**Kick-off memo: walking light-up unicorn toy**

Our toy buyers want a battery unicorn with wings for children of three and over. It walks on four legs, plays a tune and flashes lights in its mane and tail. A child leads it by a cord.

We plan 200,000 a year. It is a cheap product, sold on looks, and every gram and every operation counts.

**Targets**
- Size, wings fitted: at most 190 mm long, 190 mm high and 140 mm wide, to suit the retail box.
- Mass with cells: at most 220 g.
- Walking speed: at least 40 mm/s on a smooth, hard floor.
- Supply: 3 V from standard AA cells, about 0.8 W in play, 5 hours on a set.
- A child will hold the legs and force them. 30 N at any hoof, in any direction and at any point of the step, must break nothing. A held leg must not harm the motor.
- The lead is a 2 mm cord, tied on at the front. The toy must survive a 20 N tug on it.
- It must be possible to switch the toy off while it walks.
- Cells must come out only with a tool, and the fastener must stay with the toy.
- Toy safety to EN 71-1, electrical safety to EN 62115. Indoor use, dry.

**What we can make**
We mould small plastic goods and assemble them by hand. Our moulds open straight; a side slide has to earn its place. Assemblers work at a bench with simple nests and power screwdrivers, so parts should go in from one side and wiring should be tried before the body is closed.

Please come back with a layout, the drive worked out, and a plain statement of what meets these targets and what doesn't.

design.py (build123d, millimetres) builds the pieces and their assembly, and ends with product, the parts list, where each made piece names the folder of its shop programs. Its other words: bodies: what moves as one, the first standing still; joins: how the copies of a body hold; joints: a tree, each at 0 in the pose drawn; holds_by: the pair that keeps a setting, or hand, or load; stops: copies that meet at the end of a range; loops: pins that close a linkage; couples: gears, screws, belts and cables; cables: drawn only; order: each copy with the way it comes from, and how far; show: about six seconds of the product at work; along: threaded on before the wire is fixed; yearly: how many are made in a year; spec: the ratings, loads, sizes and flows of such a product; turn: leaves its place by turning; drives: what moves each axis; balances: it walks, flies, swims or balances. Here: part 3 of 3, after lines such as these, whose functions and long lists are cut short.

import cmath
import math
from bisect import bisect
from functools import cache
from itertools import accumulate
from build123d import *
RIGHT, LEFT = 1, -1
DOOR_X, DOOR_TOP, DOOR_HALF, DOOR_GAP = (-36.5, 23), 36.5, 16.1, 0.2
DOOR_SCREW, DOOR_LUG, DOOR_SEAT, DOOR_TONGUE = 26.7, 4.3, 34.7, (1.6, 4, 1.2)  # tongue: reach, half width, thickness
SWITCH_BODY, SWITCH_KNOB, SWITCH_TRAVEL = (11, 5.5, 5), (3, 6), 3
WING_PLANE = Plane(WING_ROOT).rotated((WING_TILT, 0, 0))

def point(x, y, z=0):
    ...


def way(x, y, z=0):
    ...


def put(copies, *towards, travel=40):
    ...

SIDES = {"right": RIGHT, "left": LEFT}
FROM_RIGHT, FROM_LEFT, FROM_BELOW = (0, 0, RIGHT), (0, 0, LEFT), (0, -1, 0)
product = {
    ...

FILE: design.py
    "order": [
        {"group": "motor", "steps": [{"put": ["Motor-1", "Motor shaft-1"]}, put("Motor pinion-1", 1, 0, 0)]},
        {"group": "crankshaft", "steps": [{"put": ["Crankshaft-1"]}, put("Clutch disc-1", *FROM_RIGHT), *[put(copy, *FROM_LEFT) for copy in ("Crank wheel-1", "Clutch spring-1", "Crank-2")]]},
        {"group": "drive", "steps": [
            {"put": ["Gear case left-1"]},
            *[put(copy, *FROM_RIGHT) for copy in ("Gear pin-1, Gear pin-2, Gear pin-3, Guide rod-1", "@crankshaft", "Third gear-1", "Crank-1", "@motor", "Crown gear-1", "Second gear-1")],
            *[put(copy, *FROM_RIGHT) for copy in ("Gear case right-1", "Case screw-1, Case screw-2, Case screw-3", "Leg carrier-1", "Link-1")]]},
        {"group": "minus contact", "steps": [{"put": ["End contact-1"]}, put("Contact spring-1", 1, 0, 0)]},
        {"group": "bridge", "steps": [{"put": ["Bridge contact-1"]}, put("Contact spring-2", -1, 0, 0)]},
        {"group": "battery box", "steps": [{"put": ["Battery box-1"]}, *[put(copy, *FROM_BELOW) for copy in ("@minus contact", "End contact-2", "@bridge")], put("Fuse-1", -1, 0, 0)]},
        {"group": "door", "steps": [{"put": ["Battery door-1"]}, put("Screw keeper-1", 0, 1, 0)]},
        {"group": "tail", "steps": [{"put": ["Tail left-1"]}, put("Red lamp-3", *FROM_RIGHT), put("Tail right-1", *FROM_RIGHT)]},
        {"group": "left face", "steps": [{"put": ["Head left-1"]}, put("Speaker-1", *FROM_RIGHT), put("Red lamp-1, Red lamp-2", *FROM_RIGHT)]},
        # The left half lies in a nest, and all goes in from above: its link between the rails, and its carrier through link and window into a keyed socket of the nest.
        {"put": ["Trunk left-1"]},
        *[put(copy, *FROM_RIGHT, travel=60) for copy in ("@battery box", "Link-2", "Leg carrier-2", "@drive", "Switch-1, Switch slider-1", "Board-1", "@tail", "Trunk right-1")],
        put("Screw-1, Screw-2, Screw-3, Screw-4, Screw-5", *FROM_RIGHT, travel=60),
        put("@left face", *FROM_LEFT),
        put("Head right-1", *FROM_RIGHT),
        put("Head screw-1", *FROM_RIGHT),
        {"put": ["Mane left-1"], "path": [way(0, 0, -6.4), way(-50, 30, 0)]},
        {"put": ["Mane right-1"], "path": [way(0, 0, 4), way(-40, 40, 0)]},
        put("Foreleg right-1, Hind leg right-1", *FROM_RIGHT),
        put("Leg screw-1, Leg screw-2", *FROM_RIGHT),
        put("Foreleg left-1, Hind leg left-1", *FROM_LEFT),
        put("Leg screw-3, Leg screw-4", *FROM_LEFT),
        put("Cell-1, Cell-2", *FROM_BELOW),
        {"put": ["@door"], "turn": {"at": point(DOOR_X[0], DOOR_TOP - DOOR_TONGUE[2]), "axis": way(0, 0, LEFT), "angle": 6}, "path": [way(1.9, -0.2), way(0, -25)]},
        put("Door screw-1", *FROM_BELOW),
        *[put(f"Wing {name}-1", 0, WING_PLANE.y_dir.Y, side * WING_PLANE.y_dir.Z) for name, side in SIDES.items()],
    ],
    "show": [{"move": {"switch": SWITCH_TRAVEL}, "seconds": 0.5}, {"light": True, "seconds": 0.5}, {"move": {"crank": 1800}, "seconds": 5.5, "steady": True}],
    "balances": True,
    "spec": {"size": [None, None, 165], "grams": 200, "volts": 3, "watts": 0.8, "run_hours": 5},
}
